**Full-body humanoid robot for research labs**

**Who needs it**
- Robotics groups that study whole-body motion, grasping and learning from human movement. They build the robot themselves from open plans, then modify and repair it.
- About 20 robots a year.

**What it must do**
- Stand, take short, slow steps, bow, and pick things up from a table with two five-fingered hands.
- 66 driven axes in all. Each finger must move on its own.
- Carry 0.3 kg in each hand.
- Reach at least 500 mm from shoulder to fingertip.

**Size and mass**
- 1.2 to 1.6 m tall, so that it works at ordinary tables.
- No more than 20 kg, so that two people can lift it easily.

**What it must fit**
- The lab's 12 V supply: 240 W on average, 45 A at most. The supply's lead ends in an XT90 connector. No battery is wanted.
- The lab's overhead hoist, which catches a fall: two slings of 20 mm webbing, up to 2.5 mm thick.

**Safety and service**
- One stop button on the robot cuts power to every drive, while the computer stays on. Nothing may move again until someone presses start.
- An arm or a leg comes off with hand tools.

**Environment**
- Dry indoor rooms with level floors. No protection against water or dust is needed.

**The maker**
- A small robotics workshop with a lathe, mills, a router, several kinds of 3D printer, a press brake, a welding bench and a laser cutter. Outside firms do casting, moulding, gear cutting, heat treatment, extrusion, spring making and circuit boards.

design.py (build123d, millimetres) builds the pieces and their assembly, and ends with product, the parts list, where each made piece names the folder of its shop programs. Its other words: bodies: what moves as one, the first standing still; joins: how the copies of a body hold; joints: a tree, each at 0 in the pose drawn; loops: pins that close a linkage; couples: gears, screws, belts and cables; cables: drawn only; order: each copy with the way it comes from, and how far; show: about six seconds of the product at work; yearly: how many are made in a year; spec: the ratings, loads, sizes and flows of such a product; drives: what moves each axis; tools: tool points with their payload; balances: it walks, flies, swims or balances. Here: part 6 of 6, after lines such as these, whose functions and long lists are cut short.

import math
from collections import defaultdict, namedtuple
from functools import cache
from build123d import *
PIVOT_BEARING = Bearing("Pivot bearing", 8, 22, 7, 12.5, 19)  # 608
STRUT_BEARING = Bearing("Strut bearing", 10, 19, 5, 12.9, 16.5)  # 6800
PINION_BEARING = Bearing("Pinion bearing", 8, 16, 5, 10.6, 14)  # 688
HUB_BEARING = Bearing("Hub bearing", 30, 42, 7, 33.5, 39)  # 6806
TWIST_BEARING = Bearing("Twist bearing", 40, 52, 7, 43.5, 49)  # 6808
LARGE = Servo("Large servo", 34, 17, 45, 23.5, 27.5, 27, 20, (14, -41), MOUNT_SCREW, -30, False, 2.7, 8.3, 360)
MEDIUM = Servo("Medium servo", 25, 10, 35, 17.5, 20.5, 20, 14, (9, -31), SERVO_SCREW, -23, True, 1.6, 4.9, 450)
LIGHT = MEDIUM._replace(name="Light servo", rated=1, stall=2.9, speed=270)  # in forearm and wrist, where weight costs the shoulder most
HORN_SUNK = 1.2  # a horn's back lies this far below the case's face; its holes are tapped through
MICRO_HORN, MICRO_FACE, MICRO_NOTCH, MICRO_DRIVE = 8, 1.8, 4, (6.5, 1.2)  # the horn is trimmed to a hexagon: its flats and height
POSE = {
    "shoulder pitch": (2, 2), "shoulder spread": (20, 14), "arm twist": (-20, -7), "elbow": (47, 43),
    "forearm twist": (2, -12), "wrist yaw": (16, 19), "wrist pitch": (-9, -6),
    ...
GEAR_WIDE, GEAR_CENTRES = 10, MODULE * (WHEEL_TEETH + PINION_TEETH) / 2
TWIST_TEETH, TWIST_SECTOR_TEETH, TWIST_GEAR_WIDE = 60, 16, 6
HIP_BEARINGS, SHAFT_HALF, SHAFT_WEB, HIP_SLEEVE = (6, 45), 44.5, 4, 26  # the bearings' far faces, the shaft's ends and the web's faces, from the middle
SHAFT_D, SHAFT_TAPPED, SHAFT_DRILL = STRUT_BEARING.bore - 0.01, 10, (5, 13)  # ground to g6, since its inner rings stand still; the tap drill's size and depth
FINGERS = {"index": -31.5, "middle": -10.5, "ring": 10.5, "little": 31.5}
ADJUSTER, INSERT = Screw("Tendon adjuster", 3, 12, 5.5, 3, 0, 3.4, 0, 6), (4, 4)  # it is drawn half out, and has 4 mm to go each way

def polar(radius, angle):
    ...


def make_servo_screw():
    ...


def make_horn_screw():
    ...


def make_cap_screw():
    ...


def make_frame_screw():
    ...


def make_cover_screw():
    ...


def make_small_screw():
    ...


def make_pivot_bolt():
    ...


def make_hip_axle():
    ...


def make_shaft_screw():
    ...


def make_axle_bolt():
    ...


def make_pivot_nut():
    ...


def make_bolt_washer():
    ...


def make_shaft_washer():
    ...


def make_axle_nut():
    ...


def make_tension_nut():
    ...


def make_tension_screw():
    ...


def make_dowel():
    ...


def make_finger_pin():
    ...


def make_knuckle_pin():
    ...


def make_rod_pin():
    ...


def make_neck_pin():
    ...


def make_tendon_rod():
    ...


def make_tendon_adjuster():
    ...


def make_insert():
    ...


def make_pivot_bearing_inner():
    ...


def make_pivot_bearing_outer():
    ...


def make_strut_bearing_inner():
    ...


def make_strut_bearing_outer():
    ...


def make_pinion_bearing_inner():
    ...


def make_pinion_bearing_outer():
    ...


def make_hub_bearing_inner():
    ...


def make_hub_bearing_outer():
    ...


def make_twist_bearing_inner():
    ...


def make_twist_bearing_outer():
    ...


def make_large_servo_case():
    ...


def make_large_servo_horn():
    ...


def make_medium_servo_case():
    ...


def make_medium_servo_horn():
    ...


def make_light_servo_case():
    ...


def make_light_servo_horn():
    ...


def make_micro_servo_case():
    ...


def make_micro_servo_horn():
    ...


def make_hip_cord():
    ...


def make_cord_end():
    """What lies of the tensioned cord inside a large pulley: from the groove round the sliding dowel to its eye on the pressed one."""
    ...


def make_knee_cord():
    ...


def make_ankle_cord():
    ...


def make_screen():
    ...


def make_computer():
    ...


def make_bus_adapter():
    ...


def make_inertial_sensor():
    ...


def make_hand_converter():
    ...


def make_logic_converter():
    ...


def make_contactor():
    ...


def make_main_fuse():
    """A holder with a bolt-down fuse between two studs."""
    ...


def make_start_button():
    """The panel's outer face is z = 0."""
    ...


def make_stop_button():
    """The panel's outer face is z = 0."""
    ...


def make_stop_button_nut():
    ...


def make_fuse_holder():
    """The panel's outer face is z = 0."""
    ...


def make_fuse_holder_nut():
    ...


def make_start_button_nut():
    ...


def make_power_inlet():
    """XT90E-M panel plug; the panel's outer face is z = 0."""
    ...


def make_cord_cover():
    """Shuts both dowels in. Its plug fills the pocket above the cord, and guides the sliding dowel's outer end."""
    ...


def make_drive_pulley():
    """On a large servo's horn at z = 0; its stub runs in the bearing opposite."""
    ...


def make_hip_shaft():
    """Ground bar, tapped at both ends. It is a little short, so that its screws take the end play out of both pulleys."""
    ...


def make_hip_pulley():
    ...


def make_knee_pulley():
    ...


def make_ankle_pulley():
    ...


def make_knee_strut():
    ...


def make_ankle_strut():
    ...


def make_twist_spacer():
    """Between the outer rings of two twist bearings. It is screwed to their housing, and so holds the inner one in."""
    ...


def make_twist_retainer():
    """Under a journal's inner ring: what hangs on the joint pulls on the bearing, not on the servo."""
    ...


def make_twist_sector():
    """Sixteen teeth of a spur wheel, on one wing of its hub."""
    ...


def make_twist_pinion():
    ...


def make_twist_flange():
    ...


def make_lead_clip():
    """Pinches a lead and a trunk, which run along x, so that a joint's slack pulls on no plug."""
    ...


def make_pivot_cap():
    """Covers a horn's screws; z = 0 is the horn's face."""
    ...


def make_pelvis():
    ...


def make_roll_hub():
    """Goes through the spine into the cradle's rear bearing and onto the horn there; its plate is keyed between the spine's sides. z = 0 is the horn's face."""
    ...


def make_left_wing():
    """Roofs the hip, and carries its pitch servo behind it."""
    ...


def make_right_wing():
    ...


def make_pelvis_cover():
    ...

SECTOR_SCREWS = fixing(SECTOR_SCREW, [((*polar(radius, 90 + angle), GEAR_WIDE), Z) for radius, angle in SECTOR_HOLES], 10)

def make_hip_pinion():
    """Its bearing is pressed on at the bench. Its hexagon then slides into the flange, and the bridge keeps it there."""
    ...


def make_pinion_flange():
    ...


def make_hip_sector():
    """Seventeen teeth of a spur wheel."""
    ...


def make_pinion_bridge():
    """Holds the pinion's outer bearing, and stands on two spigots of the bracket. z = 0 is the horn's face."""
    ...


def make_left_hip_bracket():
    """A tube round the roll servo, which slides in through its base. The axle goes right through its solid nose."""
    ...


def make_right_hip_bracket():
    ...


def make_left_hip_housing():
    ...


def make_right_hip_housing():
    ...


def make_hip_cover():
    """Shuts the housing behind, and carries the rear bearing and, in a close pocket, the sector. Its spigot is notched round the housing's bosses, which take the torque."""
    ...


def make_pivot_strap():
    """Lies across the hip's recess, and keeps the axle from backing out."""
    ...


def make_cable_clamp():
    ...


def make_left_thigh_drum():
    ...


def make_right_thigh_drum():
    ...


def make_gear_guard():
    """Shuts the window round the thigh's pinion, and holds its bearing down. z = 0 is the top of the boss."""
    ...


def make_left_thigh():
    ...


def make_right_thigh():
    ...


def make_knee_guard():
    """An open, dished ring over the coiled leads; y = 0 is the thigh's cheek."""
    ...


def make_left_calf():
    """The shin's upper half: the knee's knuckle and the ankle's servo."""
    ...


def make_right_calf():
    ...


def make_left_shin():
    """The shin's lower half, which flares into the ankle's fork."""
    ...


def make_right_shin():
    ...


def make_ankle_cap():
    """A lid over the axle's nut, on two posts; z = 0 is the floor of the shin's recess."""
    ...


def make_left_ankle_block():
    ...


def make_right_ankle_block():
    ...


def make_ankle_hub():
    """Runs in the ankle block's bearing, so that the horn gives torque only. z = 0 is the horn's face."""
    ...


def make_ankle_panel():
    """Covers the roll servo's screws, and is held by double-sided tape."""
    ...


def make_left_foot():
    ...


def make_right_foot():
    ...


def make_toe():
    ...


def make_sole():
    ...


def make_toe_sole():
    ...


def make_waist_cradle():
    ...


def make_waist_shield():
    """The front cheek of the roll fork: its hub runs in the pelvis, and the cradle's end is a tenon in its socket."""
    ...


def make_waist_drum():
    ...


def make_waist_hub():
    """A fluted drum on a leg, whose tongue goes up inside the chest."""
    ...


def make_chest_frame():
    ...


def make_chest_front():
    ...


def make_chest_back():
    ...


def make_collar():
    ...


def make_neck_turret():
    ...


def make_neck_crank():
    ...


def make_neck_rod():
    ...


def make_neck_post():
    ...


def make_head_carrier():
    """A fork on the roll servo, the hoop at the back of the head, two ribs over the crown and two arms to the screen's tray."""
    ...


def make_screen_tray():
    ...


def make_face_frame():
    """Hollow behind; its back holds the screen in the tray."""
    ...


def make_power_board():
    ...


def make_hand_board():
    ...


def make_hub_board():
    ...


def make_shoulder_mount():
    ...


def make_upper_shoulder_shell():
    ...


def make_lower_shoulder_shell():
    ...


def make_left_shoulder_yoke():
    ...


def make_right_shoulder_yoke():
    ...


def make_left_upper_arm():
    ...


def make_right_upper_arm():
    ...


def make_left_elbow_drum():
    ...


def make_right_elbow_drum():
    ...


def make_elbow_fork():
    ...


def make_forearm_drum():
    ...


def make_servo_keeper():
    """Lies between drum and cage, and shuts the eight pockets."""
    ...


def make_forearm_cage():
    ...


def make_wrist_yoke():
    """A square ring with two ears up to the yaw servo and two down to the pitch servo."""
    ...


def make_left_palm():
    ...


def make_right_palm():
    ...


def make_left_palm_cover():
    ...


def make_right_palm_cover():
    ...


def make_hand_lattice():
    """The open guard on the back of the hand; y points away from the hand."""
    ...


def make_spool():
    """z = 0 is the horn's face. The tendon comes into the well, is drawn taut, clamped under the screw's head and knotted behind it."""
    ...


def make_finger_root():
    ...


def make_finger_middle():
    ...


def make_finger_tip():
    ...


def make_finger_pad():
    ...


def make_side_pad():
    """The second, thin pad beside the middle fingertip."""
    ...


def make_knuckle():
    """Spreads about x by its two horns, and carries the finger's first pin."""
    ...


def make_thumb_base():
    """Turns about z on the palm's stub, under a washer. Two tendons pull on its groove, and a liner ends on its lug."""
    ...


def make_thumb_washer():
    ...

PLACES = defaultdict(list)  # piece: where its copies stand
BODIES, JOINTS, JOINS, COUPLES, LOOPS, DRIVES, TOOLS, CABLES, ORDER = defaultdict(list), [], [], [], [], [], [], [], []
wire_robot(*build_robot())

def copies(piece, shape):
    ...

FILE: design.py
if __name__ == "__main__":
    assembly = Compound(children=[
        *copies("Pelvis", make_pelvis()),  # Pelvis
        *copies("Hip shaft", make_hip_shaft()),  # Hip shaft
        *copies("Hub bearing outer", make_hub_bearing_outer()),  # Hub bearing outer
        *copies("Hub bearing inner", make_hub_bearing_inner()),  # Hub bearing inner
        *copies("Strut bearing outer", make_strut_bearing_outer()),  # Strut bearing outer
        *copies("Strut bearing inner", make_strut_bearing_inner()),  # Strut bearing inner
        *copies("Left wing", make_left_wing()),  # Left wing
        *copies("Large servo case", make_large_servo_case()),  # Large servo case
        *copies("Large servo horn", make_large_servo_horn()),  # Large servo horn
        *copies("Horn screw", make_horn_screw()),  # Horn screw
        *copies("Drive pulley", make_drive_pulley()),  # Drive pulley
        *copies("Dowel", make_dowel()),  # Dowel
        *copies("Frame screw", make_frame_screw()),  # Frame screw
        *copies("Right wing", make_right_wing()),  # Right wing
        *copies("Inertial sensor", make_inertial_sensor()),  # Inertial sensor
        *copies("Small screw", make_small_screw()),  # Small screw
        *copies("Waist drum", make_waist_drum()),  # Waist drum
        *copies("Twist bearing outer", make_twist_bearing_outer()),  # Twist bearing outer
        *copies("Twist bearing inner", make_twist_bearing_inner()),  # Twist bearing inner
        *copies("Twist spacer", make_twist_spacer()),  # Twist spacer
        *copies("Cover screw", make_cover_screw()),  # Cover screw
        *copies("Pinion bearing outer", make_pinion_bearing_outer()),  # Pinion bearing outer
        *copies("Pinion bearing inner", make_pinion_bearing_inner()),  # Pinion bearing inner
        *copies("Waist hub", make_waist_hub()),  # Waist hub
        *copies("Twist retainer", make_twist_retainer()),  # Twist retainer
        *copies("Twist sector", make_twist_sector()),  # Twist sector
        *copies("Cap screw", make_cap_screw()),  # Cap screw
        *copies("Twist pinion", make_twist_pinion()),  # Twist pinion
        *copies("Medium servo case", make_medium_servo_case()),  # Medium servo case
        *copies("Medium servo horn", make_medium_servo_horn()),  # Medium servo horn
        *copies("Twist flange", make_twist_flange()),  # Twist flange
        *copies("Servo screw", make_servo_screw()),  # Servo screw
        *copies("Waist cradle", make_waist_cradle()),  # Waist cradle
        *copies("Roll hub", make_roll_hub()),  # Roll hub
        *copies("Pelvis cover", make_pelvis_cover()),  # Pelvis cover
        *copies("Waist shield", make_waist_shield()),  # Waist shield
        *copies("Pivot cap", make_pivot_cap()),  # Pivot cap
        *copies("Chest frame", make_chest_frame()),  # Chest frame
        *copies("Computer", make_computer()),  # Computer
        *copies("Bus adapter", make_bus_adapter()),  # Bus adapter
        *copies("Logic converter", make_logic_converter()),  # Logic converter
        *copies("Contactor", make_contactor()),  # Contactor
        *copies("Main fuse", make_main_fuse()),  # Main fuse
        *copies("Collar", make_collar()),  # Collar
        *copies("Neck turret", make_neck_turret()),  # Neck turret
        *copies("Neck crank", make_neck_crank()),  # Neck crank
        *copies("Neck rod", make_neck_rod()),  # Neck rod
        *copies("Rod pin", make_rod_pin()),  # Rod pin
        *copies("Neck post", make_neck_post()),  # Neck post
        *copies("Neck pin", make_neck_pin()),  # Neck pin
        *copies("Head carrier", make_head_carrier()),  # Head carrier
        *copies("Screen tray", make_screen_tray()),  # Screen tray
        *copies("Screen", make_screen()),  # Screen
        *copies("Face frame", make_face_frame()),  # Face frame
        *copies("Hip pulley", make_hip_pulley()),  # Hip pulley
        *copies("Tension nut", make_tension_nut()),  # Tension nut
        *copies("Tension screw", make_tension_screw()),  # Tension screw
        *copies("Hip cord", make_hip_cord()),  # Hip cord
        *copies("Cord end", make_cord_end()),  # Cord end
        *copies("Cord cover", make_cord_cover()),  # Cord cover
        *copies("Shaft washer", make_shaft_washer()),  # Shaft washer
        *copies("Shaft screw", make_shaft_screw()),  # Shaft screw
        *copies("Left hip bracket", make_left_hip_bracket()),  # Left hip bracket
        *copies("Pinion flange", make_pinion_flange()),  # Pinion flange
        *copies("Hip pinion", make_hip_pinion()),  # Hip pinion
        *copies("Lead clip", make_lead_clip()),  # Lead clip
        *copies("Left hip housing", make_left_hip_housing()),  # Left hip housing
        *copies("Pivot bearing outer", make_pivot_bearing_outer()),  # Pivot bearing outer
        *copies("Pivot bearing inner", make_pivot_bearing_inner()),  # Pivot bearing inner
        *copies("Left thigh drum", make_left_thigh_drum()),  # Left thigh drum
        *copies("Gear guard", make_gear_guard()),  # Gear guard
        *copies("Cable clamp", make_cable_clamp()),  # Cable clamp
        *copies("Left thigh", make_left_thigh()),  # Left thigh
        *copies("Bolt washer", make_bolt_washer()),  # Bolt washer
        *copies("Left calf", make_left_calf()),  # Left calf
        *copies("Knee pulley", make_knee_pulley()),  # Knee pulley
        *copies("Axle bolt", make_axle_bolt()),  # Axle bolt
        *copies("Axle nut", make_axle_nut()),  # Axle nut
        *copies("Knee cord", make_knee_cord()),  # Knee cord
        *copies("Knee strut", make_knee_strut()),  # Knee strut
        *copies("Knee guard", make_knee_guard()),  # Knee guard
        *copies("Left shin", make_left_shin()),  # Left shin
        *copies("Left ankle block", make_left_ankle_block()),  # Left ankle block
        *copies("Pivot nut", make_pivot_nut()),  # Pivot nut
        *copies("Ankle hub", make_ankle_hub()),  # Ankle hub
        *copies("Ankle panel", make_ankle_panel()),  # Ankle panel
        *copies("Ankle pulley", make_ankle_pulley()),  # Ankle pulley
        *copies("Ankle cord", make_ankle_cord()),  # Ankle cord
        *copies("Ankle strut", make_ankle_strut()),  # Ankle strut
        *copies("Ankle cap", make_ankle_cap()),  # Ankle cap
        *copies("Left foot", make_left_foot()),  # Left foot
        *copies("Toe", make_toe()),  # Toe
        *copies("Sole", make_sole()),  # Sole
        *copies("Toe sole", make_toe_sole()),  # Toe sole
        *copies("Pivot bolt", make_pivot_bolt()),  # Pivot bolt
        *copies("Hip cover", make_hip_cover()),  # Hip cover
        *copies("Hip sector", make_hip_sector()),  # Hip sector
        *copies("Hip axle", make_hip_axle()),  # Hip axle
        *copies("Pivot strap", make_pivot_strap()),  # Pivot strap
        *copies("Pinion bridge", make_pinion_bridge()),  # Pinion bridge
        *copies("Right hip bracket", make_right_hip_bracket()),  # Right hip bracket
        *copies("Right hip housing", make_right_hip_housing()),  # Right hip housing
        *copies("Right thigh drum", make_right_thigh_drum()),  # Right thigh drum
        *copies("Right thigh", make_right_thigh()),  # Right thigh
        *copies("Right calf", make_right_calf()),  # Right calf
        *copies("Right shin", make_right_shin()),  # Right shin
        *copies("Right ankle block", make_right_ankle_block()),  # Right ankle block
        *copies("Right foot", make_right_foot()),  # Right foot
        *copies("Shoulder mount", make_shoulder_mount()),  # Shoulder mount
        *copies("Upper shoulder shell", make_upper_shoulder_shell()),  # Upper shoulder shell
        *copies("Lower shoulder shell", make_lower_shoulder_shell()),  # Lower shoulder shell
        *copies("Left shoulder yoke", make_left_shoulder_yoke()),  # Left shoulder yoke
        *copies("Hand converter", make_hand_converter()),  # Hand converter
        *copies("Left upper arm", make_left_upper_arm()),  # Left upper arm
        *copies("Hub board", make_hub_board()),  # Hub board
        *copies("Left elbow drum", make_left_elbow_drum()),  # Left elbow drum
        *copies("Forearm drum", make_forearm_drum()),  # Forearm drum
        *copies("Light servo case", make_light_servo_case()),  # Light servo case
        *copies("Light servo horn", make_light_servo_horn()),  # Light servo horn
        *copies("Elbow fork", make_elbow_fork()),  # Elbow fork
        *copies("Forearm cage", make_forearm_cage()),  # Forearm cage
        *copies("Insert", make_insert()),  # Insert
        *copies("Tendon adjuster", make_tendon_adjuster()),  # Tendon adjuster
        *copies("Micro servo case", make_micro_servo_case()),  # Micro servo case
        *copies("Micro servo horn", make_micro_servo_horn()),  # Micro servo horn
        *copies("Spool", make_spool()),  # Spool
        *copies("Tendon rod", make_tendon_rod()),  # Tendon rod
        *copies("Hand board", make_hand_board()),  # Hand board
        *copies("Servo keeper", make_servo_keeper()),  # Servo keeper
        *copies("Wrist yoke", make_wrist_yoke()),  # Wrist yoke
        *copies("Left palm", make_left_palm()),  # Left palm
        *copies("Knuckle", make_knuckle()),  # Knuckle
        *copies("Finger root", make_finger_root()),  # Finger root
        *copies("Finger pin", make_finger_pin()),  # Finger pin
        *copies("Finger middle", make_finger_middle()),  # Finger middle
        *copies("Finger tip", make_finger_tip()),  # Finger tip
        *copies("Finger pad", make_finger_pad()),  # Finger pad
        *copies("Knuckle pin", make_knuckle_pin()),  # Knuckle pin
        *copies("Side pad", make_side_pad()),  # Side pad
        *copies("Left palm cover", make_left_palm_cover()),  # Left palm cover
        *copies("Hand lattice", make_hand_lattice()),  # Hand lattice
        *copies("Thumb base", make_thumb_base()),  # Thumb base
        *copies("Thumb washer", make_thumb_washer()),  # Thumb washer
        *copies("Right shoulder yoke", make_right_shoulder_yoke()),  # Right shoulder yoke
        *copies("Right upper arm", make_right_upper_arm()),  # Right upper arm
        *copies("Right elbow drum", make_right_elbow_drum()),  # Right elbow drum
        *copies("Right palm", make_right_palm()),  # Right palm
        *copies("Right palm cover", make_right_palm_cover()),  # Right palm cover
        *copies("Power board", make_power_board()),  # Power board
        *copies("Chest front", make_chest_front()),  # Chest front
        *copies("Chest back", make_chest_back()),  # Chest back
        *copies("Stop button", make_stop_button()),  # Stop button
        *copies("Stop button nut", make_stop_button_nut()),  # Stop button nut
        *copies("Start button", make_start_button()),  # Start button
        *copies("Start button nut", make_start_button_nut()),  # Start button nut
        *copies("Fuse holder", make_fuse_holder()),  # Fuse holder
        *copies("Fuse holder nut", make_fuse_holder_nut()),  # Fuse holder nut
        *copies("Power inlet", make_power_inlet()),  # Power inlet
    ])

BLACK, GREY, PALE = "#38383a plastic", "#a9a9ab plastic", "#d9d9d9 plastic"
COLOURS = {"Pelvis": GREY, "Pelvis cover": GREY, "Head carrier": PALE, "Cable clamp": "#55585c plastic", "Drive pulley": "#6fb23c plastic", "Spool": "white plastic",
           **dict.fromkeys(("Hip pulley", "Knee pulley", "Ankle pulley", "Cord cover"), "#dc9450 plastic"), **dict.fromkeys(("Finger pad", "Side pad", "Knuckle", "Thumb base", "Hand lattice"), PALE)}


def tapped(d, pitch, x, y, top, deep):
    return {"male": False, "d": d, "pitch": pitch, "from": [x, y, top], "to": [x, y, top - deep]}


def servo_pieces(servo, name, grams, finish, material="aluminium"):
    pitch = {2: 0.4, 3: 0.5}[servo.screw.d]
    spots = [(0, 0), *(polar(servo.circle / 2, 45 + 90 * k) for k in range(4))]
    horn = [tapped(3, 0.5, *spot, side * servo.face, side * (servo.face - servo.half + HORN_SUNK)) for side in (1, -1)[:1 + servo.twin] for spot in spots]
    case = [tapped(servo.screw.d, pitch, side * servo.mount[0], servo.mount[1], face * servo.half, face * 7) for face in (1, -1)[:1 + servo.twin] for side in (-1, 1)]
    return {f"{servo.name} case": {"bought": name, "material": material, "finish": finish, "grams": grams[0], "threads": case},
            f"{servo.name} horn": {"bought": name, "material": "aluminium", "finish": "aluminium", "grams": grams[1], "threads": horn}}


def bearing_pieces(bearing, name, grams=None):
    return {f"{bearing.name} {ring}": {"bought": name, **({"material": "bearing steel", "finish": "steel", "grams": grams[k]} if grams else {})} for k, ring in enumerate(("inner", "outer"))}


def unit(name, finish, grams, material="plastic", **more):
    return {"bought": name, "finish": finish, "material": material, "grams": grams, **more}


def made(piece, material="PETG", finish=None):
    return {"folder": piece.lower().replace(" ", "_"), "material": material, "finish": finish or COLOURS.get(piece, BLACK)}


# These would have their layers across the load or supports on a bearing's seat, and are sintered nylon here
NYLON = ("pelvis", "waist drum", "waist cradle", "collar", "neck turret", "head carrier", "hip housing", "thigh drum", "shoulder yoke", "upper arm", "elbow drum", "forearm drum", "forearm cage", "hand lattice")
MICRO = "Feetech SCS0009 micro bus servo 6 V 1 A, 0.23 N m stall, with potentiometer and driver"
SPECIAL = {
    **servo_pieces(LARGE, "Feetech SM8512BL brushless bus servo 12 V, 8.3 N m stall, with gearbox, magnetic encoder and driver", (285, 15), "#2a2a2c paint"),
    **servo_pieces(MEDIUM, "Feetech STS3250 bus servo 12 V, 4.9 N m stall, with gearbox, magnetic encoder and driver", (82, 8), "#2a2a2c paint"),
    **servo_pieces(LIGHT, "Feetech STS3215 bus servo 12 V, 2.9 N m stall, with gearbox, magnetic encoder and driver", (52, 8), "black plastic", "plastic"),

    "Micro servo case": unit(MICRO, "black plastic", 12.5), "Micro servo horn": unit(MICRO, "white plastic", 0.5, threads=[tapped(2, 0.4, 0, 0, MICRO_FACE + MICRO_DRIVE[1], 6)]),
    **bearing_pieces(PIVOT_BEARING, "BEARING 608"), **bearing_pieces(STRUT_BEARING, "BEARING 6800"), **bearing_pieces(PINION_BEARING, "BEARING 688"),
    **bearing_pieces(HUB_BEARING, "ball bearing 6806-2Z 30 x 42 x 7", (9, 17)), **bearing_pieces(TWIST_BEARING, "ball bearing 6808-2Z 40 x 52 x 7", (12, 21)),
    # Every screw that goes into metal has a locking patch or a lock nut; liquid thread lock would craze the prints.
    "Servo screw": {"bought": "ISO7045 M2x6 with nylon locking patch"}, "Horn screw": {"bought": "ISO7380 M3x8 with nylon locking patch"},
    "Cap screw": {"bought": "ISO7380 M3x12 with nylon locking patch", "finish": "blackened steel"},
    "Frame screw": {"bought": "TAPPING 2.9x13"}, "Cover screw": {"bought": "TAPPING 2.9x9.5", "finish": "blackened steel"}, "Small screw": {"bought": "TAPPING 2.2x6.5", "finish": "blackened steel"},
    # The M8 bolts are axles, and are drawn up to 1 N m only: 600 N, 10 MPa on the smallest printed face.
    "Pivot bolt": {"bought": "ISO7380 M8x25 with nylon locking patch"}, "Hip axle": {"bought": "ISO7380 M8x80 with nylon locking patch"},
    "Axle bolt": {"bought": "ISO4762 M8x80"}, "Shaft screw": {"bought": "ISO7380 M6x10 with nylon locking patch"}, "Shaft washer": {"bought": "ISO7089 M6"},
    "Pivot nut": {"bought": "ISO4032 M8"}, "Axle nut": {"bought": "ISO7040 M8"}, "Bolt washer": {"bought": "ISO7089 M8"},
    "Tension screw": {"bought": "ISO4026 M6x12 with nylon locking patch"}, "Tension nut": {"bought": "ISO4032 M6"}, "Dowel": {"bought": "ISO2338 6x12"},
    "Tendon rod": {"bought": "ISO2338 3x40"}, "Insert": {"bought": "INSERT M3x4"},
    "Tendon adjuster": unit("vented socket cap screw M3x12, bore 1, knurled head, with nylon locking patch", "blackened steel", 0.8, "steel",
                            threads=[{"male": True, "d": 3, "pitch": 0.5, "from": [0, 0, 0], "to": [0, 0, -ADJUSTER.length]}]),
    # A plain dowel would fall out of a printed hole, so a knurl goes in last and bites the cheek. It is listed as a press, and the knurl isn't drawn
    **{piece: unit(f"knurled hinge pin {size}, straight knurl at one end", "steel", grams, "steel")
       for piece, size, grams in (("Finger pin", "2 x 12", 0.3), ("Knuckle pin", "2 x 18", 0.45), ("Rod pin", "3 x 18", 1), ("Neck pin", "5 x 36", 5.5))},
    "Thumb washer": unit("ISO 7093 large washer 3.2 x 9 x 0.8", "zinc steel", 0.35, "steel"),
    **{f"{joint} cord": unit("pre-stretched braided UHMWPE cord 2 mm, 4 kN, two lengths with spliced eyes", "#b9b9b9 plastic", grams, "cord", flexible=True) for joint, grams in (("Hip", 3), ("Knee", 3), ("Ankle", 4))},
    "Cord end": unit("spliced end of the braided UHMWPE cord 2 mm", "#b9b9b9 plastic", 0.2, "cord", flexible=True),
    "Screen": unit("5 inch LCD module with USB-C, 5 V 2 W", "#0c0c0e plastic", 95, "glass"),
    "Computer": unit("single-board computer 85 x 56 with heat sink, 5 V 8 W", "#1f6b3a plastic", 60),
    "Bus adapter": unit("USB to servo bus adapter with three RS-485 and five TTL ports and a rail sense input, 5 V 0.5 W", "#1c3f8f plastic", 14),
    "Inertial sensor": unit("nine-axis inertial sensor module with USB, 5 V 0.1 W", "#1c3f8f plastic", 3),
    "Hand converter": unit("step-down converter module 12 V to 6 V 20 A", "#c8424a paint", 45, "aluminium"),
    "Logic converter": unit("step-down converter module 12 V to 5 V 5 A with input fuse", "#c8424a paint", 28, "aluminium"),
    "Contactor": unit("DC contactor relay 80 A with one auxiliary NO contact, coil 12 V 2 W with diode", "black plastic", 90),
    "Main fuse": unit("MIDI fuse holder with 50 A fuse, 32 V", "black plastic", 25),
    "Start button": unit("push button 12 mm, 1 NO, 24 V 3 A", "#2a9a3c plastic", 6, threads=[{"male": True, "d": 12, "pitch": 1, "from": [0, 0, 0], "to": [0, 0, -11]}]),
    "Stop button": unit("latching emergency stop button 16 mm, 1 NC, 24 V 3 A", "#d01818 plastic", 18, threads=[{"male": True, "d": 16, "pitch": 1, "from": [0, 0, 0], "to": [0, 0, -12]}]),
    "Stop button nut": unit("panel nut M16 x 1", "black plastic", 1, threads=[tapped(16, 1, 0, 0, 3, 3)]),
    "Fuse holder": unit("panel fuse holder 5 x 20 with 5 A fuse", "black plastic", 7, threads=[{"male": True, "d": 12, "pitch": 1, "from": [0, 0, 0], "to": [0, 0, -11]}]),
    **{piece: unit("panel nut M12 x 1", "black plastic", 1, threads=[tapped(12, 1, 0, 0, 3, 3)]) for piece in ("Fuse holder nut", "Start button nut")},
    "Power inlet": unit("XT90E-M panel plug 12 V 45 A, 90 A peak", "#e6b400 plastic", 14),
    **{piece: made(piece, "rubber", "black rubber") for piece in ("Sole", "Toe sole")},
    **{piece: made(piece, "FR4", "black") for piece in ("Power board", "Hub board", "Hand board")},
    "Hip shaft": {**made("Hip shaft", "steel C45", "steel"), "threads": [tapped(6, 1, 0, 0, side * SHAFT_HALF, side * SHAFT_TAPPED) for side in (-1, 1)]},
    "Pivot strap": made("Pivot strap", "stainless steel 304", "stainless steel"),
    "Twist retainer": made("Twist retainer", "aluminium 5052-H32", "aluminium"),
    **{piece: made(piece, "steel C45", "blackened steel") for piece in ("Pinion flange", "Twist flange")},
    **{piece: made(piece, "case-hardening steel 16MnCr5", "steel") for piece in ("Hip pinion", "Twist pinion")},
    "Twist sector": {**made("Twist sector", "alloy steel 42CrMo4", "blackened steel"),
                     "threads": [tapped(3, 0.5, *polar(LARGE.circle / 2, 45 + 90 * k), TWIST_GEAR_WIDE, TWIST_GEAR_WIDE) for k in range(4)]},
    "Hip sector": {**made("Hip sector", "alloy steel 42CrMo4", "blackened steel"), "threads": [tapped(3, 0.5, at.position.X, at.position.Y, GEAR_WIDE, GEAR_WIDE) for at in SECTOR_SCREWS.places]},
    **{piece: made(piece, "PA12") for piece in PLACES if piece.lower().endswith(NYLON)},
}


def limb(side, **angles):
    return {f"{side} {joint.replace('_', ' ')}": angle for joint, angle in angles.items()}


def hand(side, opened):
    """From the resting curl (0) to nearly straight (1)."""
    joints = [f"{finger} {joint}" for finger in FINGERS for joint in ("flex", "curl")] + ["thumb base", "thumb middle", "thumb tip"]
    fan = {f"{side} {finger} spread": round(opened * y / 4) for finger, y in FINGERS.items()}
    return {**{f"{side} {joint}": round(-0.9 * opened * POSE[joint][side == "right"]) for joint in joints}, **fan}


def stride(side, lift):
    """The sole stays level as the leg is lifted."""
    return limb(side, hip_pitch=45 * lift, knee=72 * lift, ankle_pitch=27 * lift, hip_roll=8 * lift, ankle_roll=-8 * lift, thigh_twist=10 * lift, toe=25 * lift)


SHOW = [
    ({"neck yaw": 25, "neck pitch": 15, "waist pitch": 18, **limb("left", shoulder_pitch=45, elbow=-15, wrist_pitch=-25), **limb("right", shoulder_pitch=45, elbow=-15, wrist_pitch=-25), **hand("left", 1), **hand("right", 1)}, 0.9),
    ({**limb("left", shoulder_spread=-10, wrist_pitch=0, thumb_opposition=10), **limb("right", shoulder_spread=-5, wrist_pitch=0, thumb_opposition=10), **hand("left", 0.25), **hand("right", 0.25)}, 0.5),
    ({"neck yaw": 0, "neck pitch": -5, "waist pitch": 0, **limb("left", elbow=30, wrist_yaw=-25, forearm_twist=30), **limb("right", elbow=34, wrist_yaw=-25, forearm_twist=40)}, 0.6),
    ({"waist roll": -6, **stride("left", 1)}, 1),
    ({"waist roll": 6, **stride("left", 0), **stride("right", 1)}, 1),
    ({"waist roll": 0, "waist yaw": -20, "neck yaw": -20, **stride("right", 0), **limb("left", elbow=-10), **limb("right", elbow=-10), **hand("left", 1), **hand("right", 1)}, 1),
    ({"waist yaw": 0, "neck yaw": 0, "neck roll": 14, **limb("left", shoulder_pitch=0, shoulder_spread=0, elbow=0, wrist_yaw=0, forearm_twist=0, thumb_opposition=0), **hand("left", 0),
      **limb("right", shoulder_pitch=85, shoulder_spread=35, arm_twist=20, elbow=50, forearm_twist=-50, wrist_yaw=-19)}, 0.8),
    (limb("right", arm_twist=60, wrist_yaw=-40), 0.4),
    (limb("right", arm_twist=15, wrist_yaw=0), 0.4),
]

product = {
    "name": "Humanoid robot",
    "yearly": 20,
    "pieces": {piece: SPECIAL.get(piece) or made(piece) for piece in PLACES},
    "bodies": dict(BODIES),
    "joins": JOINS,
    "joints": JOINTS,
    "loops": LOOPS,
    # A tendon's arm changes as its joint bends; each ratio is the mean over the range
    "couples": COUPLES,
    # Waist roll has two large servos on its axis, and waist pitch two geared medium ones. Each entry names the first, and is rated for both
    "drives": DRIVES,
    "tools": TOOLS,
    # Rails, all:
    #   Motor rail, 12 V from a tethered supply, 20 A in the mean and 45 A at most: Power inlet, 50 A Main fuse, Contactor, Power board, in 6 mm2.
    #     The controller shares the 45 A out by the servos' torque limits, and reads the rail's voltage at the Bus adapter.
    #   Control, 12 V behind the 5 A fuse in the back: the Logic converter, and the contactor's coil through the Stop button and the Start button.
    #     The auxiliary contact holds the coil. Stop cuts every drive and leaves the computer running; nothing restarts until Start is pressed.
    #   Logic rail, 5 V 5 A: Logic converter, Computer; by USB on to Bus adapter, Inertial sensor and Screen.
    #   Hand rails, 6 V 20 A each: a 10 A fuse on the Power board, the Hand converter on the shoulder, a trunk of 1.5 mm2, the Hand board.
    # Each servo holds its own driver and encoder, and cuts out when it is hot or stalled. None has a brake: the robot walks under slings on the two tether bars.
    # No servo's current passes another servo's plug. Each has a lead, a keyed socket and, but for the micro servos, a fuse of its own:
    #   Power board, 10 A and RS-485: waist roll (2) and yaw; on each side shoulder pitch, hip pitch, hip roll, knee, ankle pitch, ankle roll.
    #   Power board, 5 A and TTL: waist pitch (2), neck yaw, pitch and roll; on each side thigh twist and toe.
    #   Hub board, fed by the arm's trunk of 2.5 mm2 behind 20 A; 5 A and TTL: shoulder spread, arm twist, elbow, forearm twist, wrist yaw, wrist pitch.
    #   Hand board, TTL: the sixteen micro servos of 1 A, four to each 5 A fuse.
    # The Bus adapter's eight lines join the leads on the Power board: three RS-485 for the large servos, and TTL for trunk and legs, each arm and each hand.
    # A hand's data core only passes its Hand converter, and is drawn as ending on it
    "cables": CABLES,
    "order": ORDER,
    "balances": True,
    "show": [{"move": move, "seconds": seconds} for move, seconds in SHOW],
    "spec": {"size": [None, None, 1400], "grams": 15000, "volts": 12, "watts": 240},
}
